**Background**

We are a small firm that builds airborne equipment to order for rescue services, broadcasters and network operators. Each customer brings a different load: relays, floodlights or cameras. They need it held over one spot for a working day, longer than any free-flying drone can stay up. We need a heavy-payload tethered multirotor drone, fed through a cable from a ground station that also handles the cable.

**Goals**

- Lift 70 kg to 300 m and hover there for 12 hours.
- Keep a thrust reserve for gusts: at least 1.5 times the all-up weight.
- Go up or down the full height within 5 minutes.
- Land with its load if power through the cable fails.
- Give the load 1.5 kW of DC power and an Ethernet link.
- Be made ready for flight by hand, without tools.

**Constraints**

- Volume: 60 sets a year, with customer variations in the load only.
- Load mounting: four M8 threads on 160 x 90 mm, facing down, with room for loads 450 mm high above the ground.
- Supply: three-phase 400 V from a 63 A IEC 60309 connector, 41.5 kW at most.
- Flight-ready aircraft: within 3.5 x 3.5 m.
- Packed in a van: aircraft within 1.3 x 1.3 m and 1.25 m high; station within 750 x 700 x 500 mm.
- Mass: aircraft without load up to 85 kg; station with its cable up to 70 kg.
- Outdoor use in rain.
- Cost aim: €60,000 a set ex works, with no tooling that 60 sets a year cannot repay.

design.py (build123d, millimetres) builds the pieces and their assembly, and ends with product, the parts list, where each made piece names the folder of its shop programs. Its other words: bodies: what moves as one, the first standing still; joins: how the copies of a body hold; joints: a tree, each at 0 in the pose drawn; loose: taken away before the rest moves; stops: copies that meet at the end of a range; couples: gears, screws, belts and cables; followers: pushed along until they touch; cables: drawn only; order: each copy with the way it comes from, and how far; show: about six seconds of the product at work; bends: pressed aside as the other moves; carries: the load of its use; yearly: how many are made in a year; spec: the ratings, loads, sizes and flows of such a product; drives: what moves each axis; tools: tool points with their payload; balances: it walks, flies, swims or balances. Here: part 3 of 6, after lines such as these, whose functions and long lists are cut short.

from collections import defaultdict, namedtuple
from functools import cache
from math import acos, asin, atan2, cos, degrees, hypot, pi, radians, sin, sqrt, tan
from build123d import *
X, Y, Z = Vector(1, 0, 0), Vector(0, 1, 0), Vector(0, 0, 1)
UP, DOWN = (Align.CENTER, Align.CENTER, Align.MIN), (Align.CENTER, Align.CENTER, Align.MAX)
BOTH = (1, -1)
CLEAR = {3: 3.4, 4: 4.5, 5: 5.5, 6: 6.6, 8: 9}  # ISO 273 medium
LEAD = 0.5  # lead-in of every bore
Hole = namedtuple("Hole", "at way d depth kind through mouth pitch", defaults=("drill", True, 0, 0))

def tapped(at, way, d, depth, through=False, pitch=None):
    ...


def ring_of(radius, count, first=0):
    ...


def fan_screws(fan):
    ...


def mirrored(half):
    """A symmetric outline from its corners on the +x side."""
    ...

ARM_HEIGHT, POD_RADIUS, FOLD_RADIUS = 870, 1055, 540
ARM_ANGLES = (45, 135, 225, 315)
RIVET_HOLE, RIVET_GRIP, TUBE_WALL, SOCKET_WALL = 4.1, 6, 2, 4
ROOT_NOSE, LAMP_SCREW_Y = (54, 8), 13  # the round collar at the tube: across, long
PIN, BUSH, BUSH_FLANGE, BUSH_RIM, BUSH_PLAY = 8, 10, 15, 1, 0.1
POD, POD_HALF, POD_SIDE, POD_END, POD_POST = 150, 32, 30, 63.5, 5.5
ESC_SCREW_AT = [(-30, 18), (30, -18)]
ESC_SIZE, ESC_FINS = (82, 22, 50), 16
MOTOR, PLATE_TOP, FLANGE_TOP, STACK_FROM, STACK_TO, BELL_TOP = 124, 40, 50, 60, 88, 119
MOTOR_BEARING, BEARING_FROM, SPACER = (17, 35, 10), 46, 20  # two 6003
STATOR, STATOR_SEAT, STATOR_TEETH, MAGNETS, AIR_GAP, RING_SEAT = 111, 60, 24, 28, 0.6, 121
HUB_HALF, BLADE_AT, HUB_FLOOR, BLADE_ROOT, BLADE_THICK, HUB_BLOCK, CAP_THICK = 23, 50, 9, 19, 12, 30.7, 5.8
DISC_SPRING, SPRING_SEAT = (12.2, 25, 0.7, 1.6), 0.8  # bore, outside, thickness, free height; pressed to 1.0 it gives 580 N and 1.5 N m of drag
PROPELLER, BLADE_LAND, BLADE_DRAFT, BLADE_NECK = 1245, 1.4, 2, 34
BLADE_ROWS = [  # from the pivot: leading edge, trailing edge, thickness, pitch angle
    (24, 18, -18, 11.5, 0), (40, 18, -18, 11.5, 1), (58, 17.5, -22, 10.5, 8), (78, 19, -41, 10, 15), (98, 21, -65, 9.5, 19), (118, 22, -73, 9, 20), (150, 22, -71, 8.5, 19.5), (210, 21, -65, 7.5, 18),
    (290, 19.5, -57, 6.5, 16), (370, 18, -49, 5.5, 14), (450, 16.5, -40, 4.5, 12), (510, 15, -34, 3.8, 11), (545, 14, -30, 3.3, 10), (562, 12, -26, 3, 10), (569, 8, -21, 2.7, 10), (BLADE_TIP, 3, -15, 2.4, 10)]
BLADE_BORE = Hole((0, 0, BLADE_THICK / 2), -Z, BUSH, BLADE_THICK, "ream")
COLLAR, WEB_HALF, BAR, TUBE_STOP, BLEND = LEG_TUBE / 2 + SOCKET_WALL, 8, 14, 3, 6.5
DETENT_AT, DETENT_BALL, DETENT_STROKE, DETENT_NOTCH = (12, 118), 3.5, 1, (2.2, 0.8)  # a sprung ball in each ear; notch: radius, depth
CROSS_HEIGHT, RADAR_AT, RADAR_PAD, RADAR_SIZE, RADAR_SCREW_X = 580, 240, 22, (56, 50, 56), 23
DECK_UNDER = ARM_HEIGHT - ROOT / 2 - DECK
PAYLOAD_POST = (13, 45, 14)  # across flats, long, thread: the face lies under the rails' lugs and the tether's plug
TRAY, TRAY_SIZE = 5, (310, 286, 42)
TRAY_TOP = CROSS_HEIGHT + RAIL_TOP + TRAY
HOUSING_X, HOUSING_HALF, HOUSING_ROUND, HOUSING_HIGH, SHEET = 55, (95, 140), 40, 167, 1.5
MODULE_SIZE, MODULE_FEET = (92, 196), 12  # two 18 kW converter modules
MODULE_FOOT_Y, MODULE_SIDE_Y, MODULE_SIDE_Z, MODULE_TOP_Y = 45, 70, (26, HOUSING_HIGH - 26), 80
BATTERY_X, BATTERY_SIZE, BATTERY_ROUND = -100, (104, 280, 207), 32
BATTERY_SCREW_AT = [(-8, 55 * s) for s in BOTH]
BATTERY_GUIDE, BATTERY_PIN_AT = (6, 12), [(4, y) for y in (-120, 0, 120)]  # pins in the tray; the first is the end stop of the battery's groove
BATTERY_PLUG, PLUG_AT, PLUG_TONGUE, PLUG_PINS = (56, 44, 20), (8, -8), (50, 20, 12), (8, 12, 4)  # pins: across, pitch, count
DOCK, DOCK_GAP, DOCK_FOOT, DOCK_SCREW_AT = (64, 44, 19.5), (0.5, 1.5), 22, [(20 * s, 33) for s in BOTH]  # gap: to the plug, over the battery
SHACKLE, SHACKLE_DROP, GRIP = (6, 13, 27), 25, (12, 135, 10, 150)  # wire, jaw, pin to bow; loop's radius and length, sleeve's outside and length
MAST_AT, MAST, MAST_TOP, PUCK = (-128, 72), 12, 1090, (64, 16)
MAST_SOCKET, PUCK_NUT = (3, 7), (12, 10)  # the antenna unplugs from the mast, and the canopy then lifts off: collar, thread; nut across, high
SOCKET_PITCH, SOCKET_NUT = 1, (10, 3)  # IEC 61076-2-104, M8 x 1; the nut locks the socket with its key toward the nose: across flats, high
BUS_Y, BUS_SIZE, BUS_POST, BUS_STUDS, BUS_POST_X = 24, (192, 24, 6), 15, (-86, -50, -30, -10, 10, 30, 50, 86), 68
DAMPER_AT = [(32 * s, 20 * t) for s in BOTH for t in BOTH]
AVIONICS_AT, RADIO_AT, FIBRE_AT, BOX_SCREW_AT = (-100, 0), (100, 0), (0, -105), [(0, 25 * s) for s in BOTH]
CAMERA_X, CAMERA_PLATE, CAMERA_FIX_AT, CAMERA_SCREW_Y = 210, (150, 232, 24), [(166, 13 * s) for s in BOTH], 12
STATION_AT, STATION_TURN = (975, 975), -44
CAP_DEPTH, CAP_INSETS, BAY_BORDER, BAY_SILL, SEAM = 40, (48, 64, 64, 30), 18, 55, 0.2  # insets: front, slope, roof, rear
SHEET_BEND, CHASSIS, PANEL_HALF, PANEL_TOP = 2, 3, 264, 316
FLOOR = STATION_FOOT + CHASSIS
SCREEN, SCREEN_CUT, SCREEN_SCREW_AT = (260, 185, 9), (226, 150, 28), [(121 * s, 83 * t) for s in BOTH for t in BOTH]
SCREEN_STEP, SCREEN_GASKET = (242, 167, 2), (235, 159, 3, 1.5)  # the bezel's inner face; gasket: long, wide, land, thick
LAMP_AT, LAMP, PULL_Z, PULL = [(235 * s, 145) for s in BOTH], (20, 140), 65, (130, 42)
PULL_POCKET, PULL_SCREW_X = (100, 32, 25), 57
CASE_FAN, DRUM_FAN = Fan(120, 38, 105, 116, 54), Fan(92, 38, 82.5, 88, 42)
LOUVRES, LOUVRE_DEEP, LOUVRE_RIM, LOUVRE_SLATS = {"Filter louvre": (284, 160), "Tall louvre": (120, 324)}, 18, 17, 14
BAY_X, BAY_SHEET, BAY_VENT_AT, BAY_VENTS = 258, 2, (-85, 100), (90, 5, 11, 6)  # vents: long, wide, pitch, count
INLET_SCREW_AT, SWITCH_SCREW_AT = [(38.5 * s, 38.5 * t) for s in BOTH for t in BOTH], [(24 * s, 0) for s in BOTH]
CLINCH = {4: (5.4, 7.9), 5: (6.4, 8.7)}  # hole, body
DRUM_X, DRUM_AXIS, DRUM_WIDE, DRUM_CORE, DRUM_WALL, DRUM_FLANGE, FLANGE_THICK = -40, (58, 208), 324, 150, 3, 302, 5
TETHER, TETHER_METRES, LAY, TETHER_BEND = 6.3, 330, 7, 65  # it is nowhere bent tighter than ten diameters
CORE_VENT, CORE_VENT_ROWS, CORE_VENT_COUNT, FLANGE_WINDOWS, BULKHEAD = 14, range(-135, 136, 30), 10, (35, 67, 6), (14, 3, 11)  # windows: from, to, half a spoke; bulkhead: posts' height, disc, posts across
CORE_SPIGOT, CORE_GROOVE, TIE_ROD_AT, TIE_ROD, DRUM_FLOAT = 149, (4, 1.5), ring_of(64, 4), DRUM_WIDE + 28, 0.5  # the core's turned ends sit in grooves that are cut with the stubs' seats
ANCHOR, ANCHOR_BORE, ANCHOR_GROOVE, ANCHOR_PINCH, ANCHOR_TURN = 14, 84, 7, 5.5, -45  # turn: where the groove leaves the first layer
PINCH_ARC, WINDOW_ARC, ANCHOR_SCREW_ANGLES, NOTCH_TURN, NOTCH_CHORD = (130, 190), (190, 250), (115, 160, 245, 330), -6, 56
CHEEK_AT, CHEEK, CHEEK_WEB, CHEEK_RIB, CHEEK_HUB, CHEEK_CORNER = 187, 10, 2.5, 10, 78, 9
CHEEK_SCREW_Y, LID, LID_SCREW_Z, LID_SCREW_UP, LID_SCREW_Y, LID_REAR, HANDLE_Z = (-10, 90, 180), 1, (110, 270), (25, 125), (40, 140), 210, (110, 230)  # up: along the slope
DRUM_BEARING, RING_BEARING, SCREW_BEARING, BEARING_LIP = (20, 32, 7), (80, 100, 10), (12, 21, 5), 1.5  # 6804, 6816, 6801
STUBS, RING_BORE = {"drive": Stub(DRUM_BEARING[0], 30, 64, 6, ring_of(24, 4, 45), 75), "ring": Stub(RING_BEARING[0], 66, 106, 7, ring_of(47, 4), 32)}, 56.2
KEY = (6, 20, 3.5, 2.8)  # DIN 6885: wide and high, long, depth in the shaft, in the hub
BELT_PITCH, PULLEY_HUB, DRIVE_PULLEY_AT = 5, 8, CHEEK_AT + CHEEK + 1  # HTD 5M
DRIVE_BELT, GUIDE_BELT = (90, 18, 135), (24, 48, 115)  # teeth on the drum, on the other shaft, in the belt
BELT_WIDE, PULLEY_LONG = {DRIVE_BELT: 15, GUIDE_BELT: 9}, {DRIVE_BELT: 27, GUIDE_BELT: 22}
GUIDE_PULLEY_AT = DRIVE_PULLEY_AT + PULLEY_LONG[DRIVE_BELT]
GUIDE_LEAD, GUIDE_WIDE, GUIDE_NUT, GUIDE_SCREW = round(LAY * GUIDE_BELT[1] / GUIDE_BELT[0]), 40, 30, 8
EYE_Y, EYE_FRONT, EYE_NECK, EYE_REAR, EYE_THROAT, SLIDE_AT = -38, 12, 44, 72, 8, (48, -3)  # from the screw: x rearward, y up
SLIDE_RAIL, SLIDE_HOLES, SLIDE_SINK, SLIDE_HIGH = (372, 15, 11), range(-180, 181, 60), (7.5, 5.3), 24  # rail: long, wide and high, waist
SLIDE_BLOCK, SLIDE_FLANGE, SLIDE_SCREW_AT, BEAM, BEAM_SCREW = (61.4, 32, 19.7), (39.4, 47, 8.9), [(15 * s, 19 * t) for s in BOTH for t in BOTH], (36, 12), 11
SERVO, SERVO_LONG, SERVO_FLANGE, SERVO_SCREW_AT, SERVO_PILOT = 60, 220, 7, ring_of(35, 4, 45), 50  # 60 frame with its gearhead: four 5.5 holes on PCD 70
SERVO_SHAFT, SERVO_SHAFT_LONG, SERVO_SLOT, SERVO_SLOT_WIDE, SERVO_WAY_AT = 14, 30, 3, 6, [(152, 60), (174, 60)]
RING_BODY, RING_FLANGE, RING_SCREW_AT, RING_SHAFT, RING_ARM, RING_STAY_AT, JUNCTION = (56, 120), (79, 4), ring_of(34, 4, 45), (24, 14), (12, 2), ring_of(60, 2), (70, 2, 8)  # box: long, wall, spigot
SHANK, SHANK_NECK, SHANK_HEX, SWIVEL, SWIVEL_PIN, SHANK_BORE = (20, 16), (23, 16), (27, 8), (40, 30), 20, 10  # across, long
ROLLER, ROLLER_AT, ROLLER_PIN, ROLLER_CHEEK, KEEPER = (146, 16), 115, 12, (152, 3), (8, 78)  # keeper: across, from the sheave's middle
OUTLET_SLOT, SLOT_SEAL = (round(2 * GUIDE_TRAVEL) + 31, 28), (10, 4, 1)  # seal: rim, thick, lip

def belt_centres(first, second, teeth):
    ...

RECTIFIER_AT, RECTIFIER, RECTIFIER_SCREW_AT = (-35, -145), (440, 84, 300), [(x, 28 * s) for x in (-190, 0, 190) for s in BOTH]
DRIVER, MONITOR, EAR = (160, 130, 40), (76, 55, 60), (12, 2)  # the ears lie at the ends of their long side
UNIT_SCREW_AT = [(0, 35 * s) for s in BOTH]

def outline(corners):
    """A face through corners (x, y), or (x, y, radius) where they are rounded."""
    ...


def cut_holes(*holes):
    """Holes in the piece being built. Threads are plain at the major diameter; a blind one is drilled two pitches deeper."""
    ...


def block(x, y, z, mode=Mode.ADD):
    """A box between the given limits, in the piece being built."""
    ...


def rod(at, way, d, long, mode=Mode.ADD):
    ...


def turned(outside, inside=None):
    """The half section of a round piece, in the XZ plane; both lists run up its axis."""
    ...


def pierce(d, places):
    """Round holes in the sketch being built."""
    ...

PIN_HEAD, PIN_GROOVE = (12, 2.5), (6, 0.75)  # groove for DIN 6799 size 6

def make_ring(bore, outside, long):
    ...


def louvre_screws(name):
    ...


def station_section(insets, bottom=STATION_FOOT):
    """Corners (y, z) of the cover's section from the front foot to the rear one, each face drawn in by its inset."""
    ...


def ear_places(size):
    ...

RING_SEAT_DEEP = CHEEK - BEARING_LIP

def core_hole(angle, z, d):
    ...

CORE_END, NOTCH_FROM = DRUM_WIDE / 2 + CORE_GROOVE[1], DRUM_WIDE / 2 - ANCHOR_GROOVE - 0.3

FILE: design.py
CORE_HOLES = [core_hole(360 * k / CORE_VENT_COUNT, z, CORE_VENT) for z in CORE_VENT_ROWS for k in range(CORE_VENT_COUNT)]
CORE_OUTSIDE = [(DRUM_CORE / 2, CORE_END - 3), (CORE_SPIGOT / 2 - 0.1, CORE_END - 3), (CORE_SPIGOT / 2 - 0.1, CORE_END - 0.3), (CORE_SPIGOT / 2 - 0.4, CORE_END)]


def make_drum_core():
    with BuildPart() as core:
        revolve(turned([*[(r, -z) for r, z in reversed(CORE_OUTSIDE)], *CORE_OUTSIDE], [(DRUM_CORE / 2 - DRUM_WALL, s * CORE_END) for s in (-1, 1)]), Axis.Z)
        block((NOTCH_CHORD, DRUM_CORE), (-DRUM_CORE, DRUM_CORE), (NOTCH_FROM, CORE_END), Mode.SUBTRACT)
        cut_holes(*CORE_HOLES)
    return core.part


GROOVE_CENTRE = ring_of((DRUM_CORE + TETHER) / 2 - TETHER_BEND, 1, ANCHOR_TURN)[0]
ANCHOR_SCREW_AT = [ring_of(TIE_ROD_AT[0][0], 1, angle)[0] for angle in ANCHOR_SCREW_ANGLES]


def groove_face(start, end, radius=TETHER_BEND, wide=ANCHOR_GROOVE):
    with BuildSketch() as groove:
        SlotArc(Edge.make_circle(radius, Plane(GROOVE_CENTRE), ANCHOR_TURN + start, ANCHOR_TURN + end), wide)
    return groove.sketch


def make_tether_anchor():
    """Lies under the closed flange, whose inner face is z = 0. Its tongue fills the core's notch beneath the tether."""
    with BuildPart() as anchor:
        with BuildSketch():
            Circle(DRUM_CORE / 2 - DRUM_WALL - 0.5)
            Circle(ANCHOR_BORE / 2, mode=Mode.SUBTRACT)
        extrude(amount=-ANCHOR)
        with BuildSketch():
            Circle(DRUM_CORE / 2 - 0.1)
            with PolarLocations(NOTCH_CHORD + 0.4, 1, NOTCH_TURN):
                Rectangle(DRUM_CORE, DRUM_CORE, align=(Align.MIN, Align.CENTER), mode=Mode.INTERSECT)
        extrude(amount=-ANCHOR_GROOVE)
        for face, deep in ((groove_face(-15, 95, TETHER_BEND + 6, ANCHOR_GROOVE + 12), ANCHOR_GROOVE), (groove_face(90, PINCH_ARC[0]), ANCHOR_GROOVE),
                           (groove_face(*PINCH_ARC), ANCHOR_PINCH), (groove_face(*WINDOW_ARC), ANCHOR)):
            extrude(face, amount=deep, dir=-Z, mode=Mode.SUBTRACT)
        cut_holes(*[Hole((x, y, 0), -Z, d, ANCHOR) for d, places in ((CLEAR[6], TIE_ROD_AT), (CLEAR[4], ANCHOR_SCREW_AT)) for x, y in places])
        cut_holes(*[Hole((x, y, 0), -Z, 6, 1.5) for x, y in STUBS["ring"].screws])  # room for the tips of the stub's screws
    return anchor.part


def drum_flange_face(kind):
    (inner, outer, spoke), slope = FLANGE_WINDOWS, radians(22.5)
    with BuildSketch() as face:
        Circle(DRUM_FLANGE / 2)
        pierce(STUBS[kind].pilot - 2, [(0, 0)])
        pierce(CLEAR[6], TIE_ROD_AT)
        pierce(44, ring_of(112, 12))
        if kind == "drive":
            pierce(CLEAR[4], fan_screws(DRUM_FAN))
            halves = [(r, r * tan(slope) - spoke / cos(slope)) for r in (inner, outer - 2)]
            with PolarLocations(0, 8, 22.5):
                add(outline([*[(r, -half, 5) for r, half in halves], *[(r, half, 5) for r, half in reversed(halves)]]), mode=Mode.SUBTRACT)
    return face.sketch


def flange_holes(kind):
    """The stub's seat, then the taps."""
    taps = [(5, STUBS[kind].screws), (4, ANCHOR_SCREW_AT if kind == "ring" else [])]
    return [Hole((0, 0, 0), Z, STUBS[kind].pilot, FLANGE_THICK, "bore"), *[tapped((x, y, FLANGE_THICK), -Z, d, FLANGE_THICK, True) for d, places in taps for x, y in places]]


def make_drum_flange(kind):
    with BuildPart() as flange:
        extrude(drum_flange_face(kind), amount=FLANGE_THICK)
        add(make_ring(CORE_SPIGOT - 2 * CORE_GROOVE[0], CORE_SPIGOT, CORE_GROOVE[1]), mode=Mode.SUBTRACT)
        cut_holes(*flange_holes(kind))
    return flange.part


def make_fan_bulkhead():
    """Closes the core round the fan, on four posts that leave a room behind the flange's windows."""
    high, thick, post = BULKHEAD
    with BuildPart() as bulkhead:
        with BuildSketch(Plane.XY.offset(high)):
            Circle(DRUM_CORE / 2 - DRUM_WALL - 0.5)
            pierce(DRUM_FAN.bore, [(0, 0)])
            pierce(7, TIE_ROD_AT)
        extrude(amount=thick)
        with Locations(*fan_screws(DRUM_FAN)):
            Cylinder(post / 2, high, align=UP)
        cut_holes(*[Hole((x, y, 0), Z, CLEAR[4], high + thick) for x, y in fan_screws(DRUM_FAN)])
    return bulkhead.part


STUB_FROM = DRUM_WIDE / 2 + FLANGE_THICK
STUB_FLAT, KEY_AT = (DRIVE_PULLEY_AT - STUB_FROM, 1), DRIVE_PULLEY_AT - STUB_FROM + PULLEY_LONG[DRIVE_BELT] / 2  # the flat: from, depth
RING_BEARING_AT = CHEEK_AT + RING_SEAT_DEEP - RING_BEARING[2]


def stub_outside(kind):
    """The drive stub is pressed into its bearing and locates the drum; the other slides in its own, with room to grow."""
    stub = STUBS[kind]
    pilot, disc = stub.pilot / 2 - 0.015, stub.disc / 2
    r, shoulder = (stub.journal / 2, CHEEK_AT - STUB_FROM) if kind == "drive" else (stub.journal / 2 - 0.015, RING_BEARING_AT - STUB_FROM - DRUM_FLOAT)
    return [(pilot - LEAD, -4), (pilot, LEAD - 4), (pilot, 0), (disc, 0), (disc, stub.thick), (r + 1.5, stub.thick), (r + 1.5, shoulder), (r, shoulder), (r, stub.end - LEAD), (r - LEAD, stub.end)]


RING_INSIDE = [(RING_BORE / 2, -4), (RING_BORE / 2, STUBS["ring"].end - LEAD), (RING_BORE / 2 + LEAD, STUBS["ring"].end)]


def stub_holes(kind):
    stub = STUBS[kind]
    return [*[Hole((x, y, stub.thick), -Z, CLEAR[5], stub.thick) for x, y in stub.screws], *[tapped((x, y, stub.end), -Z, 4, 10) for x, y in RING_SCREW_AT if kind == "ring"]]


KEY_PLANE = Plane((KEY[2] - DRUM_BEARING[0] / 2, 0, KEY_AT), x_dir=Z, z_dir=-X)


def make_drum_stub(kind):
    with BuildPart() as stub:
        revolve(turned(stub_outside(kind), RING_INSIDE if kind == "ring" else None), Axis.Z)
        cut_holes(*stub_holes(kind))
        if kind == "drive":  # a flat for the pulleys' set screws, and a keyway for the large one
            block((DRUM_BEARING[0] / 2 - STUB_FLAT[1], DRUM_BEARING[0]), (-DRUM_BEARING[0], DRUM_BEARING[0]), (STUB_FLAT[0], STUBS[kind].end), Mode.SUBTRACT)
            with BuildSketch(KEY_PLANE):
                SlotOverall(KEY[1], KEY[0])
            extrude(amount=KEY[0], mode=Mode.SUBTRACT)
    return stub.part


BEAM_END_TAPS = [tapped((s * CHEEK_AT, t * BEAM_SCREW, -BEAM[1] / 2), -X * s, 6, 14) for s in BOTH for t in BOTH]
BEAM_RAIL_TAPS = [tapped((x, 0, 0), -Z, 4, BEAM[1], True) for x in SLIDE_HOLES]


def make_guide_beam():
    """The rail lies on z = 0."""
    with BuildPart() as beam:
        Box(2 * CHEEK_AT, *BEAM, align=DOWN)
        cut_holes(*BEAM_END_TAPS, *BEAM_RAIL_TAPS)
    return beam.part


GUIDE_BORE = Hole((0, 0, GUIDE_WIDE / 2), -Z, GUIDE_NUT, GUIDE_WIDE, "bore", True, GUIDE_NUT + 2 * LEAD)
GUIDE_BOSS, GUIDE_NOSE, GUIDE_UNDER = GUIDE_NUT / 2 + 4, -GUIDE_NUT / 2 - GUIDE_SCREW, EYE_Y - 16
GUIDE_SET, GUIDE_TAP = tapped((GUIDE_NOSE, 0, 0), X, 5, GUIDE_SCREW + 1, True), tapped((EYE_REAR, EYE_Y, 0), -X, SHANK[0], SHANK[1] + 4)
GUIDE_SLIDE_TAPS = [tapped((SLIDE_AT[0] + across, SLIDE_AT[1], along), -Y, 4, 13) for along, across in SLIDE_SCREW_AT]


def make_cable_guide():
    """Hangs under the rail's carriage. Its eye is a bell toward the drum, and takes the fairlead's shank behind."""
    past = EYE_NECK - EYE_FRONT + 1
    mouth, half_way = [EYE_THROAT / 2 + TETHER_BEND - sqrt(TETHER_BEND ** 2 - along ** 2) for along in (past, past / 2)]
    with BuildPart() as guide:
        with BuildSketch():
            add(outline([(GUIDE_NOSE, -GUIDE_BOSS, 12), (EYE_FRONT, -GUIDE_BOSS, 8.5), (EYE_FRONT, GUIDE_UNDER, 3), (EYE_REAR, GUIDE_UNDER, 3), (EYE_REAR, SLIDE_AT[1]),
                         (GUIDE_BOSS, SLIDE_AT[1], 5.3), (GUIDE_BOSS, GUIDE_BOSS, 12), (GUIDE_NOSE, GUIDE_BOSS, 12)]))
        extrude(amount=GUIDE_WIDE / 2, both=True)
        with BuildSketch(Plane((EYE_NECK, EYE_Y, 0))):
            with BuildLine():
                ThreePointArc((-past, mouth), (-past / 2, half_way), (0, EYE_THROAT / 2))
                Polyline((0, EYE_THROAT / 2), (past, EYE_THROAT / 2), (past, 0), (-past, 0), (-past, mouth))
            make_face()
        revolve(axis=Axis((EYE_NECK, EYE_Y, 0), X), mode=Mode.SUBTRACT)
        cut_holes(GUIDE_BORE, GUIDE_SET, GUIDE_TAP, *GUIDE_SLIDE_TAPS)
    return guide.part


# ======== Bought parts
SCREW_NAMES = {"ISO4762": "Cap screw", "ISO7380": "Button screw", "ISO10642": "Countersunk screw", "ISO4026": "Set screw"}
CAP, BUTTON, COUNTERSUNK, SET = SCREW_NAMES
HEADS = {CAP: {3: (5.5, 3, 2.5), 4: (7, 4, 3), 5: (8.5, 5, 4), 6: (10, 6, 5)}, BUTTON: {3: (5.7, 1.65, 2), 4: (7.6, 2.2, 2.5), 5: (9.5, 2.75, 3), 6: (10.5, 3.3, 4), 8: (14, 4.4, 5)},
         COUNTERSUNK: {4: (8.96, 0, 2.5), 5: (11.2, 0, 3), 6: (13.44, 0, 4)}, SET: {4: (4, 0, 2), 5: (5, 0, 2.5), 8: (8, 0, 4)}}  # across, high, key
SHOULDERS = {4: (3, 7, 7, 3), 8: (6, 11, 13, 5.5)}  # thread, its length, head across and high
CATCH_SCREW, LATCH_SCREW, BLADE_BOLT = (4, 6), (PIN, 20), (PIN, 25)
BEARINGS = {"6003": (*MOTOR_BEARING, 22.8), "6804": (*DRUM_BEARING, 23.8), "6816": (*RING_BEARING, 86.5), "6801": (*SCREW_BEARING, 14.9)}  # and the inner ring's outside


def key_socket(top, key, deep):
    with BuildSketch(Plane.XY.offset(top)) as hexagon:
        RegularPolygon(key / 2, 6, major_radius=False)
    return extrude(hexagon.sketch, amount=-deep, mode=Mode.PRIVATE)


def make_screw(standard, d, long):
    across, high, key = HEADS[standard][d]
    head = {CAP: [(d / 2, 0), (across / 2, 0), (across / 2, high, 0.1 * d)], BUTTON: [(d / 2, 0), (across / 2, 0), (across / 2, 0.15 * high), (0.36 * across, 0.8 * high, 0.5 * d), (0.65 * key, high)],
            COUNTERSUNK: [(d / 2, (d - across) / 2), (across / 2, 0)], SET: [(d / 2, 0)]}[standard]
    with BuildPart() as screw:
        revolve(turned([(0.39 * d, -long), (d / 2, 0.11 * d - long), *head]), Axis.Z)
        add(key_socket(high, key, 0.4 * d), mode=Mode.SUBTRACT)
    return screw.part


def make_shoulder_screw(d, long):
    thread, thread_long, across, high = SHOULDERS[d]
    with BuildPart() as screw:
        revolve(turned([(thread / 2, -thread_long), (thread / 2, 0), (d / 2, 0), (d / 2, long), (across / 2, long), (across / 2, long + high, LEAD)]), Axis.Z)
        add(key_socket(long + high, d / 2, 0.6 * high), mode=Mode.SUBTRACT)
    return screw.part


def make_nut(d, flats, high, collar=0):
    with BuildPart() as nut:
        with BuildSketch():
            RegularPolygon(flats / 2, 6, major_radius=False)
        extrude(amount=high)
        if collar:
            Cylinder(0.45 * flats, high + collar, align=UP)
        Cylinder(d / 2, high + collar, align=UP, mode=Mode.SUBTRACT)
    return nut.part


def make_round(outside, inside=None, holes=()):
    """A bought part that is round about z."""
    with BuildPart() as part:
        revolve(turned(outside, inside), Axis.Z)
        cut_holes(*holes)
    return part.part


def make_dowel(d, long):
    return make_round([(0.4 * d, 0), (d / 2, 0.1 * d), (d / 2, long - 0.1 * d), (0.4 * d, long)])


def make_disc_spring():
    """Drawn unloaded; its outer edge lies on z = 0."""
    bore, outside, thick, high = DISC_SPRING
    with BuildPart() as spring:
        revolve(Plane.XZ * outline([(outside / 2, 0), (outside / 2, thick), (bore / 2, high), (bore / 2, high - thick)]), Axis.Z)
    return spring.part


def make_detent_body():
    return make_round([(2.5, -BAR), (3, LEAD - BAR), (3, -LEAD), (2.5, 0)], holes=[Hole((0, 0, 0), -Z, DETENT_BALL + 0.1, DETENT_BALL + 0.1), Hole((0, 0, -BAR), Z, 3, 2)])


def make_detent_ball():
    with BuildPart() as ball:
        with Locations((0, 0, DETENT_NOTCH[1] - DETENT_BALL / 2)):
            Sphere(DETENT_BALL / 2)
    return ball.part


POST_TAP = tapped((0, 0, -PAYLOAD_POST[1]), Z, 8, 18)


def make_payload_post():
    flats, long, stud = PAYLOAD_POST
    with BuildPart() as post:
        with BuildSketch():
            RegularPolygon(flats / 2, 6, major_radius=False)
        extrude(amount=-long)
        Cylinder(POST_TAP.d / 2, stud, align=UP)
        cut_holes(POST_TAP)
    return post.part


def blade_line(row, side, hand):
    """The upper (1) or lower (-1) line of a blade's section, from the leading edge back."""
    x, lead, trail, thick, angle = row
    camber, points = 0.035 * (lead - trail) * min(angle / 10, 1), []
    for share in (0, 0.04, 0.14, 0.3, 0.5, 0.7, 0.87, 1):
        y, swell = lead + (trail - lead) * share, sin(pi * share ** 0.65) ** 0.85 if 0 < share < 1 else 0
        points.append(Vector(x, hand * y, y * tan(radians(angle)) + camber * 4 * share * (1 - share) + side * (BLADE_LAND + (thick - BLADE_LAND) * swell) / 2))
    return Edge.make_spline(points, parameters=[0, 0.07, 0.18, 0.33, 0.51, 0.7, 0.87, 1])


def make_blade(hand):
    """hand 1 turns anticlockwise seen from above. The lower rotors are of the hand opposite to the upper ones, so that their torques cancel."""
    sections = []
    for row in BLADE_ROWS:
        upper, lower = blade_line(row, 1, hand), blade_line(row, -1, hand)
        sections.append(Face(Wire([upper, Edge.make_line(upper @ 1, lower @ 1), lower, Edge.make_line(lower @ 0, upper @ 0)])))
    with BuildPart() as blade:
        loft(sections)
        with BuildSketch():
            add(outline([(-BLADE_ROOT, -BLADE_ROOT, BLADE_ROOT), (BLADE_NECK, -BLADE_ROOT, 6), (BLADE_NECK, BLADE_ROOT, 6), (-BLADE_ROOT, BLADE_ROOT, BLADE_ROOT)]))
        extrude(amount=BLADE_THICK / 2, both=True, taper=BLADE_DRAFT)
        cut_holes(BLADE_BORE)
    return blade.part


def make_rivet():
    return make_round([(2.2, -RIVET_GRIP - 4), (2.9, -RIVET_GRIP - 1.6), (2, -RIVET_GRIP), (2, 0), (4.2, 0), (4.2, 0.6), (2.7, 1.4), (1.2, 1.7)])


def make_clinch_nut(d):
    shank, body = CLINCH[d]
    return make_round([(shank / 2, -0.9), (shank / 2, 0), (body / 2, 0), (body / 2, 2)], [(d / 2, -0.9), (d / 2, 2)])


def make_hinge_bush(long):
    return make_round([(BUSH / 2, BUSH_RIM - long), (BUSH / 2, 0), (BUSH_FLANGE / 2, 0), (BUSH_FLANGE / 2, BUSH_RIM)], [(PIN / 2 + 0.02, BUSH_RIM - long), (PIN / 2 + 0.02, BUSH_RIM)])


def make_e_clip():
    with BuildPart() as clip:
        add(make_ring(PIN_GROOVE[0], 12, 0.7))
        block((0, 12), (-2.65, 2.65), (0, 1), Mode.SUBTRACT)
    return clip.part


def make_bearing_ring(size, inner):
    bore, outside, wide, race = BEARINGS[size]
    return make_ring(bore, race, wide) if inner else make_ring(race + 0.5, outside, wide)


def make_thin_bearing_ring(inner):
    (bore, outside, wide), ball = RING_BEARING, 5.5
    with BuildPart() as ring:
        add(make_bearing_ring("6816", inner))
        with BuildSketch(Plane.XZ):
            with Locations(((bore + outside) / 4, wide / 2)):
                Circle(ball / 2 + 0.1 * inner)
        revolve(axis=Axis.Z, mode=Mode.SUBTRACT if inner else Mode.ADD)
    return ring.part


def make_stator():
    with BuildPart() as stator:
        with BuildSketch(Plane.XY.offset(STACK_FROM)):
            Circle(STATOR / 2)
            Circle(STATOR_SEAT / 2, mode=Mode.SUBTRACT)
            with PolarLocations(STATOR / 2, STATOR_TEETH):
                Rectangle(5, 2.5, mode=Mode.SUBTRACT)
        extrude(amount=STACK_TO - STACK_FROM)
        revolve(Plane.XZ * outline([(37, STACK_FROM - 7, 4), (52, STACK_FROM - 7, 4), (52, STACK_TO + 7, 4), (37, STACK_TO + 7, 4)]), Axis.Z)  # the end turns
    return stator.part


def make_magnet_ring():
    with BuildPart() as ring:
        with BuildSketch(Plane.XY.offset(STACK_FROM - 1)):
            Circle(RING_SEAT / 2 - 0.05)
            Circle(STATOR / 2 + AIR_GAP, mode=Mode.SUBTRACT)
            with PolarLocations(STATOR / 2 + AIR_GAP, MAGNETS):
                Rectangle(4.5, 1.6, mode=Mode.SUBTRACT)
        extrude(amount=STACK_TO - STACK_FROM + 2)
    return ring.part


def make_esc():
    long, thick, high = ESC_SIZE
    with BuildPart() as esc:
        with BuildSketch(Plane.XY.offset(-high / 2)):
            add(outline(mirrored([(long / 2, POD_SIDE), (long / 2, POD_SIDE + thick + ESC_FINS - 6, 3), (long / 2 - 14, POD_SIDE + thick + ESC_FINS, 6)])))
        extrude(amount=high)
        with Locations((0, POD_SIDE + thick + ESC_FINS, 0)):
            with GridLocations(7, 0, 7, 1):
                Box(4, 2 * ESC_FINS, high, mode=Mode.SUBTRACT)
        cut_holes(*[Hole((x, POD_SIDE + start, z), Y, d, thick) for x, z in ESC_SCREW_AT for start, d in ((0, CLEAR[4]), (thick, 8))])
    return esc.part


def make_unit(size, corner, holes=(), edge=1):
    """A bought unit in a rounded case, standing on z = 0."""
    with BuildPart() as unit:
        with BuildSketch():
            RectangleRounded(size[0], size[1], corner)
        extrude(amount=size[2])
        fillet(unit.edges().group_by(Axis.Z)[-1], edge)
        cut_holes(*holes)
    return unit.part


def under(places, d, depth):
    return [tapped((x, y, 0), Z, d, depth) for x, y in places]


MODULE_TAPS = [*under([(0, s * MODULE_FOOT_Y) for s in BOTH], 5, 9), *[tapped((0, s * MODULE_TOP_Y, HOUSING_HIGH), -Z, 4, 8) for s in BOTH],
               *[tapped((t * MODULE_SIZE[0] / 2, s * MODULE_SIDE_Y, z), -X * t, 4, 8) for s in BOTH for t in BOTH for z in MODULE_SIDE_Z]]
BATTERY_LID, BATTERY_LID_SCREWS = (16, 1), [(34, 18), (-34, 18), (34, 189), (-28, 183)]  # the seam of each end's lid: from the end, wide and deep
BATTERY_TAPS, BATTERY_GRIP, BATTERY_BUTTON = under(BATTERY_SCREW_AT, 5, 9), (50, 120, 12), (44, 95, 9, 20)  # button: place, width, height
RADAR_TAPS, GROMMET = under([(s * RADAR_SCREW_X, 0) for s in BOTH], 3, 6), (3.6, 5.9, 2)
CONTROLLER, RADIO, FIBRE_BOX, DAMPER = (80, 56, 22), (50, 76, 16), (50, 76, 20), (10, 10, 4)

CONTROLLER_TAPS, BOX_TAPS, UNIT_TAPS, DAMPER_TAP = under(DAMPER_AT, 3, 6), under(BOX_SCREW_AT, 3, 5), under(UNIT_SCREW_AT, 4, 8), under([(0, 0)], 3, 5)
RTK_POST, RTK_CAP, STUD, LAMP_WEDGE, LAMP_FOOT, SENSOR_LONG = (24, 60), 8, 8, (-14, 44, 56, 34), 10, 22  # wedge: from, to, wide, high
GIMBAL_TAPS, GIMBAL_TILT = [tapped((0, s * CAMERA_SCREW_Y, 0), -Z, 3, 5) for s in BOTH], -52
INSULATOR_TAPS = [tapped((0, 0, 0), Z, 6, 6.5, True), tapped((0, 0, BUS_POST), -Z, 6, 6.5, True)]
CONTACTOR, FUSES, SUPPLY, RECTIFIER_TAPS = (55, 122, 120), (36, 90, 58), (30, 159, 97), under(RECTIFIER_SCREW_AT, 5, 11)
CHANGEOVER, POWER_MODULE, AERIAL, AERIAL_STUD, PROBE = (60, 120, 36), (44, 64, 16), (10, 70), 11, (16, 12, 22, 6)  # probe: thread, its length, head across and high
MAST_THREAD = tapped((0, 0, -PUCK_NUT[1]), Z, 8, MAST_SOCKET[1] + 0.5, True, SOCKET_PITCH)


def make_converter():
    (wide, long), fan, fins = MODULE_SIZE, 60, range(26, HOUSING_HIGH - 14, 10)
    with BuildPart() as module:
        block((-wide / 2, wide / 2), (-long / 2, long / 2), (MODULE_FEET, HOUSING_HIGH))
        with GridLocations(0, 2 * MODULE_FOOT_Y, 1, 2):
            Box(wide, 20, MODULE_FEET, align=UP)
        with Locations(*[(0, 0, z) for z in fins]):  # its two fans blow through its fins, toward +y
            Box(fan - 10, long, 7, mode=Mode.SUBTRACT)
        for z in (fins[0] + fan / 2 - 3, fins[-1] - fan / 2 + 3):
            rod((0, -long / 2, z), Y, fan, 10, Mode.SUBTRACT)
        cut_holes(*MODULE_TAPS)
    return module.part


def make_battery():
    (long, wide, high), (grip_wide, grip_high, grip_deep) = BATTERY_SIZE, BATTERY_GRIP
    section = outline([(-long / 2, 0, 14), (long / 2, 0, 14), (long / 2, high, 14), (-long / 2, high, BATTERY_ROUND)])
    with BuildPart() as battery:
        extrude(Plane.XZ * section, amount=wide / 2, both=True)
        fillet(battery.faces().filter_by(Axis.Y).edges(), 12)
        with BuildSketch(*[Plane.XZ.offset(s * (wide / 2 - BATTERY_LID[0])) for s in BOTH]):
            add(section)
            offset(amount=-BATTERY_LID[1], mode=Mode.SUBTRACT)
        extrude(amount=BATTERY_LID[1] / 2, both=True, mode=Mode.SUBTRACT)
        cut_holes(*[Hole((x, s * wide / 2, z), -Y * s, 7, 2) for x, z in BATTERY_LID_SCREWS for s in BOTH])
        with BuildSketch(*[Plane.XZ.offset(s * (wide - grip_deep) / 2) for s in BOTH]):
            with Locations((12, high / 2 - 8)):
                RectangleRounded(grip_wide, grip_high, 10)
        extrude(amount=grip_deep / 2, both=True, mode=Mode.SUBTRACT)
        with BuildSketch(Plane.XZ.offset(wide / 2 - 6)):  # the charge gauge's button
            with Locations(BATTERY_BUTTON[:2]):
                RectangleRounded(*BATTERY_BUTTON[2:], 2)
        extrude(amount=7)
        with BuildSketch():  # the groove that runs over the tray's pins
            with Locations((BATTERY_PIN_AT[0][0], BATTERY_PIN_AT[0][1] + wide / 2 + 0.2)):
                SlotCenterToCenter(wide, BATTERY_GUIDE[0] + 0.4, rotation=90)
        extrude(amount=BATTERY_GUIDE[1] - TRAY + 1, mode=Mode.SUBTRACT)
        with Locations((*PLUG_AT, high)):
            Box(*BATTERY_PLUG, align=UP)
        mouth = Plane((PLUG_AT[0], PLUG_AT[1] + BATTERY_PLUG[1] / 2, high + BATTERY_PLUG[2] / 2), x_dir=X, z_dir=Y)
        with BuildSketch(mouth):  # its live contacts lie deep in the tongue
            RectangleRounded(*PLUG_TONGUE[::2], 3)
            with GridLocations(PLUG_PINS[1], 0, PLUG_PINS[2], 1):
                Circle(PLUG_PINS[0] / 2, mode=Mode.SUBTRACT)
        extrude(amount=PLUG_TONGUE[1])
        cut_holes(*BATTERY_TAPS)
    return battery.part


DOCK_HIGH = DECK_UNDER - TRAY_TOP - BATTERY_SIZE[2]
DOCK_TAPS = [tapped((x, y, DOCK_HIGH), -Z, 5, 10) for x, y in DOCK_SCREW_AT]


def make_battery_dock():
    """z from the battery's top. Its mouth is a funnel, and its pins float."""
    (wide, long, high), mouth, deep = DOCK, Plane((0, 0, BATTERY_PLUG[2] / 2), x_dir=X, z_dir=Y), PLUG_TONGUE[1]
    with BuildPart() as dock:
        block((-wide / 2, wide / 2), (0, long), (DOCK_GAP[1], DOCK_GAP[1] + high))
        block((-wide / 2, wide / 2), (long - DOCK_FOOT, long), (high, DOCK_HIGH))
        for play, amount, taper in ((0.3, deep, 0), (1.8, 3, 27)):
            with BuildSketch(mouth):
                RectangleRounded(PLUG_TONGUE[0] + 2 * play, PLUG_TONGUE[2] + 2 * play, 3 + play)
            extrude(amount=amount, taper=taper, mode=Mode.SUBTRACT)
        with BuildSketch(mouth.offset(deep)):
            with GridLocations(PLUG_PINS[1], 0, PLUG_PINS[2], 1):
                Circle(PLUG_PINS[0] / 2 - 0.05)
        extrude(amount=4 - deep)
        cut_holes(*DOCK_TAPS)
    return dock.part


def make_eye_bolt():
    with BuildPart() as eye:
        Cylinder(10, 6, align=UP)
        Cylinder(4, 13, align=DOWN)
        with Locations((0, 0, 18)):
            Torus(14, 4, rotation=(90, 0, 90))
    return eye.part


SHACKLE_TAP = tapped((0, -SHACKLE[1] / 2, 0), -Y, SHACKLE[0], SHACKLE[0], True)


def make_shackle():
    """Its pin lies along y through the origin."""
    wire, jaw, long = SHACKLE
    half = (jaw + wire) / 2
    with BuildPart() as shackle:
        with BuildLine(Plane.YZ):
            Line((half, -wire / 2), (half, half - long - wire / 2))
            CenterArc((0, half - long - wire / 2), half, 0, -180)
            Line((-half, half - long - wire / 2), (-half, -wire / 2))
        with BuildSketch(Plane((0, half, -wire / 2))):
            Circle(wire / 2 - 0.05)
        sweep()
        for s in BOTH:
            rod((0, s * jaw / 2, 0), Y * s, 2 * wire + 1, wire)
        cut_holes(SHACKLE_TAP, Hole((0, jaw / 2, 0), Y, wire + 0.3, wire))
    return shackle.part


def make_shackle_pin():
    r, end = SHACKLE[0] / 2, SHACKLE[1] / 2 + SHACKLE[0]
    return make_round([(r, -end), (r, end), (r + 2, end), (r + 2, end + 8, 2)])


def make_cable_grip():
    """A sleeve of woven wire that tightens as it is pulled; the inside of its loop bears at the origin."""
    (radius, long, outside, sleeve), wire = GRIP, 2.5
    root = (outside + TETHER) / 4 + 0.5
    lean = degrees(atan2(radius - root, long - radius))
    with BuildPart() as grip:
        with BuildLine(Plane.XZ):
            top = CenterArc((0, wire / 2 - radius), radius, -lean, 180 + 2 * lean)
            for s, end in ((1, top @ 0), (-1, top @ 1)):
                Line(end, end + (top % (s < 0)) * -s * (long - radius + 6))
        with BuildSketch(Plane((0, 0, wire / 2), z_dir=X)):
            Circle(wire / 2)
        sweep()
        rod((0, 0, -long), -Z, outside, sleeve)
        rod((0, 0, 10 - long), -Z, TETHER + 0.1, sleeve + 10, Mode.SUBTRACT)
    return grip.part


def make_ring_terminal():
    with BuildPart() as terminal:
        with BuildSketch():
            add(outline([(-7, -7, 7), (13, -7, 2), (13, 7, 2), (-7, 7, 7)]))
            Circle(3.2, mode=Mode.SUBTRACT)
        extrude(amount=2)
        rod((11, 0, 4.6), X, 9, 16)
    return terminal.part


def make_gnss_antenna():
    (nut, high), (across, thick) = PUCK_NUT, PUCK
    return make_round([(nut / 2, -high), (nut / 2, 0), (9, 0), (across / 2, 5, 2.5), (across / 2, 12, 3.5), (14, thick, 30)], holes=[MAST_THREAD])


def make_rtk_antenna():
    radius, high, seam = RTK_POST[0] / 2, RTK_POST[1], RTK_POST[1] - RTK_CAP
    return make_round([(4, -STUD), (4, 0), (radius, 0), (radius, seam - 1), (radius - 0.8, seam), (radius, seam + 1), (radius, high, 3)])


def make_arm_lamp():
    start, end, wide, high = LAMP_WEDGE
    with BuildPart() as lamp:
        with BuildSketch(Plane.XZ):
            add(outline([(start, 0), (end - 16, 0), (end, -high / 2, 3), (end - 6, 6 - high, 3), (start + 14, -high, 3), (start, 8 - high, 3)]))
        extrude(amount=wide / 2, both=True)
        cut_holes(*[Hole((0, s * LAMP_SCREW_Y, -start), -Z, d, high) for s in BOTH for start, d in ((0, CLEAR[4]), (LAMP_FOOT, 8))])
    return lamp.part


def make_gimbal_yoke():
    with BuildPart() as yoke:
        rod((0, 0, -16.5), -Z, 26, 10)
        with BuildSketch(Plane.YZ):
            add(outline(mirrored([(19, -27, 3), (19, GIMBAL_TILT - 10), (29, GIMBAL_TILT - 10, 4), (29, -21, 8)])))
        extrude(amount=10, both=True)
        rod((0, 0, -17), Z, 7.9, 7)
        rod((0, -29, GIMBAL_TILT), Y, 8, 58, Mode.SUBTRACT)
    return yoke.part


def make_gimbal_camera():
    with BuildPart() as camera:
        with Locations((0, 0, GIMBAL_TILT)):
            Box(30, 37, 32)
        fillet(camera.edges(), 5)
        rod((0, 0, GIMBAL_TILT), X, 22, 21)
        rod((19, 0, GIMBAL_TILT), X, 16, 2, Mode.SUBTRACT)
        rod((0, -27, GIMBAL_TILT), Y, 7.9, 54)
    return camera.part


SCREEN_GLASS, SCREEN_TAPS, GASKET_SEAT = (222, 139, 1), under(SCREEN_SCREW_AT, 3, 5.5), 1.2


def gasket_face(play):
    long, wide, land, thick = SCREEN_GASKET
    with BuildSketch() as face:
        RectangleRounded(long + 2 * play, wide + 2 * play, 5 + play)
        RectangleRounded(long - 2 * (land + play), wide - 2 * (land + play), 5 - land - play, mode=Mode.SUBTRACT)
    return face.sketch


def make_screen():
    with BuildPart() as screen:
        add(make_unit(SCREEN, 8, SCREEN_TAPS, 2))
        with BuildSketch():
            RectangleRounded(*SCREEN_CUT[:2], 3)
        extrude(amount=-SCREEN_CUT[2])
        with BuildSketch(Plane.XY.offset(SCREEN[2])):
            RectangleRounded(*SCREEN_STEP[:2], 4)
        extrude(amount=-SCREEN_STEP[2], taper=45, mode=Mode.SUBTRACT)
        with Locations((0, 0, SCREEN[2] - SCREEN_STEP[2])):
            Box(SCREEN_GLASS[0] + 2.4, SCREEN_GLASS[1] + 2.4, 2, align=DOWN, mode=Mode.SUBTRACT)
        extrude(gasket_face(0.4), amount=GASKET_SEAT, mode=Mode.SUBTRACT)
    return screen.part


def make_screen_gasket():
    with BuildPart() as gasket:
        extrude(Pos(0, 0, GASKET_SEAT) * gasket_face(0), amount=-SCREEN_GASKET[3])
    return gasket.part


def make_screen_glass():
    with BuildPart() as glass:
        with Locations((0, 0, SCREEN[2] - SCREEN_STEP[2] - 2)):
            Box(*SCREEN_GLASS, align=UP)
    return glass.part


def make_status_lamp():
    """A rim, and a hollow body with two barbs that catch behind the front panel."""
    (wide, long), rim, corner, deep = LAMP, 2, 2, 8
    with BuildPart() as lamp:
        with BuildSketch():
            RectangleRounded(long, wide, corner + rim)
        extrude(amount=2)
        with BuildSketch():
            RectangleRounded(long - 2 * rim, wide - 2 * rim, corner)
        extrude(amount=-deep)
        with BuildSketch(Plane.XY.offset(-deep)):
            RectangleRounded(long - 2 * rim - 3, wide - 2 * rim - 3, corner - 1.5)
        extrude(amount=deep, mode=Mode.SUBTRACT)
        with BuildSketch(Plane.YZ):
            for s in BOTH:
                add(outline([(s * (wide / 2 - rim), -CHASSIS), (s * (wide / 2 - rim + 0.6), -CHASSIS), (s * (wide / 2 - rim), -CHASSIS - 3)]))
        extrude(amount=long / 6, both=True)
    return lamp.part


def make_flush_pull():
    (long, wide, deep), wall = PULL_POCKET, 1.5
    with BuildPart() as pull:
        with BuildSketch():
            SlotOverall(*PULL)
        extrude(amount=2)
        fillet(pull.edges().group_by(Axis.Z)[-1], 1)
        with BuildSketch():
            SlotOverall(long, wide)
        extrude(amount=-deep)
        with BuildSketch(Plane.XY.offset(2)):
            SlotOverall(long - 2 * wall, wide - 2 * wall)
        extrude(amount=wall - deep - 2, mode=Mode.SUBTRACT)
        cut_holes(*[Hole((s * PULL_SCREW_X, 0, 0), Z, CLEAR[4], 2) for s in BOTH])
    return pull.part


def louvre_taps(name):
    return under(louvre_screws(name), 4, 9)


def make_louvre(name):
    """Its slats fall outward, over a filter mat that is not drawn."""
    wide, high = [size - 2 * LOUVRE_RIM for size in LOUVRES[name]]
    count = round(high / LOUVRE_SLATS)
    with BuildPart() as louvre:
        add(make_unit((*LOUVRES[name], LOUVRE_DEEP), 10, louvre_taps(name), 4))
        Box(wide, high, LOUVRE_DEEP, align=UP, mode=Mode.SUBTRACT)
        with BuildSketch(Plane.YZ):
            with GridLocations(high / count, 0, count + 1, 1):
                add(outline([(6, 5), (8, 5), (-5, LOUVRE_DEEP - 1), (-7, LOUVRE_DEEP - 1)]))
        extrude(amount=wide / 2, both=True)
    return louvre.part


def make_rectifier():
    """Three fans draw the air in at -x; it leaves beside the terminals at +x."""
    (long, _, high), fan = RECTIFIER, 76
    with BuildPart() as rectifier:
        add(make_unit(RECTIFIER, 3, RECTIFIER_TAPS))
        for share in (0.2, 0.5, 0.8):
            rod((-long / 2, 0, share * high), X, fan, 4, Mode.SUBTRACT)
        with Locations(*[(0, y, high / 2) for y in (-28, -18, -8)]):
            Box(long, 4, 0.8 * high, mode=Mode.SUBTRACT)
    return rectifier.part


def make_wall_unit(size):
    """A bought unit with two ears, which comes off from the front."""
    with BuildPart() as unit:
        add(make_unit(size, 3))
        with BuildSketch():
            RectangleRounded(size[0] + 2 * EAR[0], 30, 4)
            pierce(CLEAR[4], ear_places(size))
        extrude(amount=EAR[1])
    return unit.part


def make_strip(section, long):
    """A sealing strip, cut to length; it runs along z."""
    with BuildPart() as strip:
        extrude(outline(section), amount=long)
    return strip.part


SIDE_SEAL = [(-10, 0), (1.5, 0), (4, -2), (9, -2), (9, 0.5), (3, 3), (-10, 3)]  # from the front panel's rear edge; its lip presses on the cover
SIDE_SEAL_Z, TOP_SEAL = (FLOOR + CHASSIS, PANEL_TOP - 2 * CHASSIS), [(5, 0), (10.5, 0), (10.5, 2), (6, 2), (3.5, 7), (1, 7), (1, 4)]  # from the panel's top corner
BAY_SEAL, BAY_FILTER = (8, 1.5), (110, 80, 6)


def make_bay_seal():
    """Sticks inside the cover, round the bay's sides and top."""
    inner, outer = [[(p.X, p.Y) for p in station_section([i + BAY_BORDER - 7 + s * BAY_SEAL[0] / 2 for i in CAP_INSETS], BAY_SILL - 30)] for s in BOTH]
    return make_strip([*outer, *reversed(inner)], BAY_SEAL[1])


def make_slot_seal():
    """Two lips meet over the slot, and part round the fairlead's shank as it passes."""
    (long, wide), (rim, thick, lip) = OUTLET_SLOT, SLOT_SEAL
    with BuildPart() as seal:
        with BuildSketch():
            SlotOverall(long + 2 * rim, wide + 2 * rim)
            Rectangle(long, 0.5, mode=Mode.SUBTRACT)
            Ellipse(0.7 * SHANK_NECK[0], SHANK_NECK[0] / 2, mode=Mode.SUBTRACT)
        extrude(amount=thick)
        with BuildSketch():
            SlotOverall(long, wide)
        extrude(amount=thick - lip, mode=Mode.SUBTRACT)
    return seal.part


HANDLE, HANDLE_FOOT = (22, 42, 12), 8  # wide, high, grip's thickness


def make_handle():
    (wide, high, grip), half = HANDLE, (HANDLE_Z[1] - HANDLE_Z[0]) / 2
    with BuildPart() as handle:
        with BuildSketch(Plane.XZ):
            add(outline(mirrored([(half - 12, high - grip, 10), (half - 12, 0), (half + 12, 0), (half + 8, high, 20)])))
        extrude(amount=wide / 2, both=True)
        cut_holes(*[Hole((s * half, 0, z), Z, d, high) for s in BOTH for z, d in ((0, CLEAR[6]), (HANDLE_FOOT, 11))])
    return handle.part


def fan_taps(fan):
    return under(fan_screws(fan), 4, 10)


def make_fan_frame(fan):
    with BuildPart() as frame:
        with BuildSketch():
            RectangleRounded(fan.size, fan.size, 5)
            Circle(fan.bore / 2, mode=Mode.SUBTRACT)
        extrude(amount=fan.deep)
        with BuildSketch():
            Circle(fan.hub / 2)
            Rectangle(fan.size - 1, 5)
            Rectangle(5, fan.size - 1)
        extrude(amount=3.4)
        Cylinder(4, 16, align=UP)
        cut_holes(*fan_taps(fan))
    return frame.part


def make_fan_rotor(fan):
    start, end = fan.hub / 2 - 4, fan.bore / 2 - 4
    with BuildPart() as rotor:
        rod((0, 0, 4), Z, fan.hub, fan.deep - 5)
        with Locations((0, 0, fan.deep / 2 + 2)):
            with PolarLocations((start + end) / 2, 5):
                Box(end - start, 0.55 * fan.hub, 1.5, rotation=(45, 0, 0))
        Cylinder(4.05, 16.1, align=UP, mode=Mode.SUBTRACT)
    return rotor.part


SWIVEL_FROM = SHANK_NECK[1] + SHANK_HEX[1] + 1  # the fairlead: z rearward from the guide, x toward the sheave
ROLLER_AXIS = (TETHER_BEND + 1.5, 0, ROLLER_AT)


def make_fairlead_shank():
    with BuildPart() as shank:
        revolve(turned([(SHANK[0] / 2 - 1.5, -SHANK[1]), (SHANK[0] / 2, 1.5 - SHANK[1]), (SHANK[0] / 2, 0), (SHANK_NECK[0] / 2, 0), (SHANK_NECK[0] / 2, SHANK_NECK[1]),
                        (SWIVEL_PIN / 2, SHANK_NECK[1]), (SWIVEL_PIN / 2, SWIVEL_FROM + SWIVEL[1])]), Axis.Z)
        with BuildSketch(Plane.XY.offset(SHANK_NECK[1])):
            RegularPolygon(SHANK_HEX[0] / 2, 6, major_radius=False)
        extrude(amount=SHANK_HEX[1])
        cut_holes(Hole((0, 0, -SHANK[1]), Z, SHANK_BORE, SHANK[1] + SWIVEL_FROM + SWIVEL[1]))
    return shank.part


def make_fairlead_block():
    """Two cheeks lie close beside the sheave, and two keepers hold a slack tether in its groove. It hangs down until the pull swings it round."""
    (x, _, z), gap, (across, thick) = ROLLER_AXIS, ROLLER[1] / 2 + 0.5, ROLLER_CHEEK
    keepers = [(x + u, z + v) for angle in (180, -20) for u, v in ring_of(KEEPER[1], 1, angle)]
    with BuildPart() as frame:
        rod((0, 0, SWIVEL_FROM), Z, *SWIVEL)
        for s in BOTH:
            with BuildSketch(Plane.XZ.offset(s * gap)):
                add(outline([(keepers[0][0] - KEEPER[0], SWIVEL_FROM + 10), (x, z - across / 2), (x, z + KEEPER[0]), (keepers[0][0] - KEEPER[0], z + KEEPER[0], KEEPER[0])]))
                with Locations((x, z)):
                    Circle(across / 2)
                with Locations(keepers[1]):
                    Circle(KEEPER[0])
            extrude(amount=s * thick)
        for (u, v), d in (((x, z), ROLLER_PIN), *[(at, KEEPER[0]) for at in keepers]):
            rod((u, -gap, v), Y, d, 2 * gap)
        rod((0, 0, SWIVEL_FROM), Z, SWIVEL_PIN + 0.1, SWIVEL[1], Mode.SUBTRACT)
    return frame.part


def make_roller():
    (across, wide), floor, bore = ROLLER, ROLLER_AXIS[0] - TETHER / 2 - 0.2, ROLLER_PIN / 2 + 0.05
    with BuildPart() as roller:
        revolve(turned([(across / 2, -wide / 2), (across / 2, 2 - wide / 2), (floor, -TETHER / 2 + 0.4, TETHER / 2), (floor, TETHER / 2 - 0.4, TETHER / 2), (across / 2, wide / 2 - 2), (across / 2, wide / 2)],
                       [(bore, -wide / 2), (bore, wide / 2)]), Axis.Z)
    return roller.part


def make_slide_rail(play=0):
    (long, size, waist), (head, sunk) = SLIDE_RAIL, SLIDE_SINK
    half, neck = size / 2 + play, waist / 2 + play
    with BuildPart() as rail:
        with BuildSketch(Plane.YZ):
            add(outline(mirrored([(half, 0), (half, 6.8), (neck, 8.7), (neck, 10.2), (half, 12), (half, size + play)])))
        extrude(amount=long / 2, both=True)
        if not play:
            cut_holes(*[Hole((x, 0, size), -Z, d, deep) for x in SLIDE_HOLES for d, deep in ((CLEAR[4], size), (head, sunk))])
    return rail.part


def make_slide_block():
    """M4 screws pass through its M5 holes from the rail's side."""
    with BuildPart() as carriage:
        with Locations((0, 0, SLIDE_HIGH)):
            Box(*SLIDE_BLOCK, align=DOWN)
            Box(*SLIDE_FLANGE, align=DOWN)
        add(make_slide_rail(0.15), mode=Mode.SUBTRACT)
        cut_holes(*[Hole((x, y, z), -Z, d, SLIDE_HIGH) for x, y in SLIDE_SCREW_AT for z, d in ((SLIDE_HIGH, 4.2), (SLIDE_HIGH - SLIDE_FLANGE[2], SLIDE_SINK[0]))])
    return carriage.part


SWITCH_TAPS, SWITCH_SIZE, INLET_FLANGE = under(SWITCH_SCREW_AT, 4, 8), (64, 64, 50), (95, 95, 4)
INLET_DEEP, INLET_BACK = 67, 42  # the shroud of IEC 60309, 63 A, stands free in front of the flange; its mouth stays inside the cover
INLET_MOUTH = INLET_FLANGE[2] + INLET_DEEP
CONTROL_COLLAR = 30  # stop button and switch handle stand on tall collars, out to the bay's mouth


def make_stop_head():
    return make_round([(r, CONTROL_COLLAR + z, *corner) for r, z, *corner in ((9, -1), (9, 9), (20, 9, 1.5), (20, 28, 9.5))])


def make_switch_spindle():
    return make_shaft([(4, -BAY_SHEET - 20), (4, CONTROL_COLLAR)], 0, CONTROL_COLLAR)


def make_switch_handle():
    with BuildPart() as handle:
        rod((0, 0, 4), Z, 40, CONTROL_COLLAR)
        with BuildSketch(Plane.XY.offset(4 + CONTROL_COLLAR)):
            SlotOverall(58, 14, rotation=90)
        extrude(amount=20, taper=4)
        add(make_switch_spindle(), mode=Mode.SUBTRACT)
    return handle.part


def make_inlet():
    with BuildPart() as inlet:
        add(make_unit(INLET_FLANGE, 8, [Hole((x, y, 0), Z, CLEAR[4], INLET_FLANGE[2]) for x, y in INLET_SCREW_AT]))
        rod((0, 0, -INLET_BACK), Z, 70, INLET_BACK + INLET_MOUTH)
        block((-3, 3), (-38, -34), (INLET_FLANGE[2], INLET_MOUTH))  # its key, by the earth pin
        rod((0, 0, INLET_MOUTH), -Z, 63, INLET_DEEP, Mode.SUBTRACT)
        for x, y in ring_of(18.25, 5, 270):
            rod((x, y, INLET_MOUTH - INLET_DEEP), Z, 8, INLET_DEEP - 8)
    return inlet.part


# HTD 5M teeth
BELT_BACK, BELT_LAND, BELT_TOOTH, PULLEY_GROOVE, PULLEY_FLANGE = 1.17, 0.57, [(0.58, 1.94), (1.44, 0.97), (1.8, 0)], (2.16, 3.25, 1.4), 1


def pulley_hub(bore):
    return bore / 2 + 6


def pulley_tap(bore):
    return tapped((pulley_hub(bore), 0, PULLEY_HUB / 2), -X, 5, 7, True)


def make_pulley(belt, second, bore, angle):
    teeth, long, phase = belt[second], PULLEY_LONG[belt], belt_phase(belt, second) - angle
    radius, (deep, wide, corner) = teeth * BELT_PITCH / (2 * pi) - BELT_LAND, PULLEY_GROOVE
    with BuildPart() as pulley:
        with BuildSketch(Plane.XY.offset(PULLEY_HUB)):
            Circle(radius)
            with PolarLocations(radius, teeth, phase):
                RectangleRounded(2 * deep, wide + 0.4, corner, mode=Mode.SUBTRACT)
        extrude(amount=long - PULLEY_HUB)
        with Locations((0, 0, PULLEY_HUB), (0, 0, long - PULLEY_FLANGE)):
            Cylinder(radius + 2.5, PULLEY_FLANGE, align=UP)
        Cylinder(pulley_hub(bore), PULLEY_HUB, align=UP)
        cut_holes(Hole((0, 0, 0), Z, bore, long), pulley_tap(bore))
        if teeth == DRIVE_BELT[0]:  # keyed; the drum's air passes between its spokes
            block((-bore / 2 - KEY[3], 0), (-KEY[0] / 2, KEY[0] / 2), (0, long), Mode.SUBTRACT)
            cut_holes(*[Hole((x, y, 0), Z, 36, long) for x, y in ring_of(43, 6, 30)])
    return pulley.part


def belt_run(belt):
    """Pitch radii, distance between the axes, lean and length of the straight runs."""
    r1, r2, centres = belt[0] * BELT_PITCH / (2 * pi), belt[1] * BELT_PITCH / (2 * pi), belt_centres(*belt)
    lean = asin((r1 - r2) / centres)
    return r1, r2, centres, lean, centres * cos(lean)


def belt_point(belt, along, out):
    r1, r2, centres, lean, run = belt_run(belt)
    wrap = r2 * (pi - 2 * lean)
    if along < run:
        return (r1 + out) * sin(lean) + along * cos(lean), (r1 + out) * cos(lean) - along * sin(lean)
    if along < run + wrap:
        turn = pi / 2 - lean - (along - run) / r2
        return centres + (r2 + out) * cos(turn), (r2 + out) * sin(turn)
    if along < 2 * run + wrap:
        return centres + (r2 + out) * sin(lean) - (along - run - wrap) * cos(lean), -(r2 + out) * cos(lean) - (along - run - wrap) * sin(lean)
    turn = lean - pi / 2 - (along - 2 * run - wrap) / r1
    return (r1 + out) * cos(turn), (r1 + out) * sin(turn)


def belt_phase(belt, second):
    """Where a tooth of the belt lies on the first or the second pulley, in degrees from the line of their axes."""
    r1, r2, centres, lean, run = belt_run(belt)
    x, y = belt_point(belt, (int(run / BELT_PITCH) + 1.5 if second else belt[2] - 0.5) * BELT_PITCH, 0)
    return degrees(atan2(y, x - centres * second))


def make_belt(belt):
    r1, r2, centres, lean, run = belt_run(belt)
    tooth = [(-u, deep) for u, deep in reversed(BELT_TOOTH)] + BELT_TOOTH
    first, second = [(x + (r + BELT_BACK) * sin(lean), (r + BELT_BACK) * cos(lean)) for x, r in ((0, r1), (centres, r2))]
    with BuildPart() as piece:
        with BuildLine() as back:
            Line(first, second)
            ThreePointArc(second, (centres + r2 + BELT_BACK, 0), (second[0], -second[1]))
            Line((second[0], -second[1]), (first[0], -first[1]))
            ThreePointArc((first[0], -first[1]), (-r1 - BELT_BACK, 0), first)
        teeth = Wire.make_polygon([belt_point(belt, (k + 0.5) * BELT_PITCH + u, -BELT_LAND - deep) for k in range(belt[2]) for u, deep in tooth])
        extrude(Face(back.wire(), [teeth]), amount=BELT_WIDE[belt] / 2, both=True)
    return piece.part


SCREW_D, SCREW_END = 14, GUIDE_PULLEY_AT + PULLEY_LONG[GUIDE_BELT]


def make_servo():
    with BuildPart() as servo:
        add(make_unit((SERVO, SERVO, SERVO_LONG), 3, [Hole((x, y, 0), Z, CLEAR[5], SERVO_FLANGE) for x, y in SERVO_SCREW_AT], 2))
        with BuildSketch(Plane.XY.offset(SERVO_FLANGE)):  # room for the screws' heads
            with GridLocations(SERVO, SERVO, 2, 2):
                RectangleRounded(21, 21, 5)
        extrude(amount=SERVO_LONG, mode=Mode.SUBTRACT)
        Cylinder(SERVO_PILOT / 2, 3, align=DOWN)
        rod((0, 0, -3), Z, SERVO_SHAFT + 0.1, 30, Mode.SUBTRACT)
    return servo.part


def make_shaft(outside, flat_from, flat_to):
    """The shaft of a bought unit, with a flat that carries the torque."""
    with BuildPart() as shaft:
        revolve(turned(outside), Axis.Z)
        block((outside[-1][0] - STUB_FLAT[1], SERVO), (-SERVO, SERVO), (flat_from, flat_to), Mode.SUBTRACT)
    return shaft.part


def make_servo_shaft():
    return make_shaft([(SERVO_SHAFT / 2, -27), (SERVO_SHAFT / 2, SERVO_SHAFT_LONG)], CHEEK, SERVO_SHAFT_LONG)


def make_guide_screw():
    r, end = SCREW_BEARING[0] / 2, -CHEEK_AT - SCREW_BEARING[2]
    return make_shaft([(r, end), (r, -CHEEK_AT), (SCREW_D / 2, -CHEEK_AT), (SCREW_D / 2, CHEEK_AT), (r, CHEEK_AT), (r, SCREW_END)], GUIDE_PULLEY_AT - 4, SCREW_END)


RING_ARM_Z = CHEEK_AT + CHEEK + DAMPER[1] - STUB_FROM - STUBS["ring"].end  # the slip ring: z from the stub's end


def make_slip_ring():
    """Its standing shaft. The arm lies on two rubber stays, so that the drum's run-out does not load the fibre joint."""
    with BuildPart() as shaft:
        rod((0, 0, RING_SHAFT[1]), -Z, RING_SHAFT[0], 40)
        with BuildSketch(Plane.XY.offset(RING_ARM_Z)):
            SlotCenterToCenter(2 * RING_STAY_AT[0][0], RING_ARM[0])
            pierce(CLEAR[3], RING_STAY_AT)
        extrude(amount=RING_ARM[1])
    return shaft.part


def make_slip_ring_rotor():
    (body, long), (flange, thick), (_, wall, spigot) = RING_BODY, RING_FLANGE, JUNCTION
    return make_round([(body / 2 - wall, -long - spigot), (body / 2 - wall, -long), (body / 2, -long), (body / 2, 0), (flange / 2, 0), (flange / 2, thick)],
                      holes=[Hole((0, 0, thick), -Z, RING_SHAFT[0] + 0.1, 40 + thick - RING_SHAFT[1] + 0.1), *[Hole((x, y, 0), Z, CLEAR[4], thick) for x, y in RING_SCREW_AT]])


def make_junction_box():
    """Screws on the rotor's inner end, over the terminals and the fibre's coupler; the leads come in through a gland."""
    (body, start), (long, wall, _) = RING_BODY, JUNCTION
    end = -start - long
    return make_round([(9, end - 12), (9, end), (body / 2, end, 3), (body / 2, -start)], [(5, end - 12), (5, end + wall), (body / 2 - wall, end + wall), (body / 2 - wall, -start)])


def make_key():
    with BuildPart() as key:
        with BuildSketch():
            SlotOverall(KEY[1], KEY[0])
        extrude(amount=KEY[0])
    return key.part


# ======== Putting it together
PLACES, BODIES, SCREWS = defaultdict(list), defaultdict(list), {}
JOINS, JOINTS, STOPS, COUPLES, FOLLOWERS, BENDS, DRIVES, CABLES, ORDER = [], [], [], [], [], [], [], [], []
ARM_NAMES = dict(zip(ARM_ANGLES, ("front left", "rear left", "rear right", "front right")))
AIR, STATION = Pos(0, 0, ARM_HEIGHT), Pos(*STATION_AT) * Rot(0, 0, STATION_TURN)
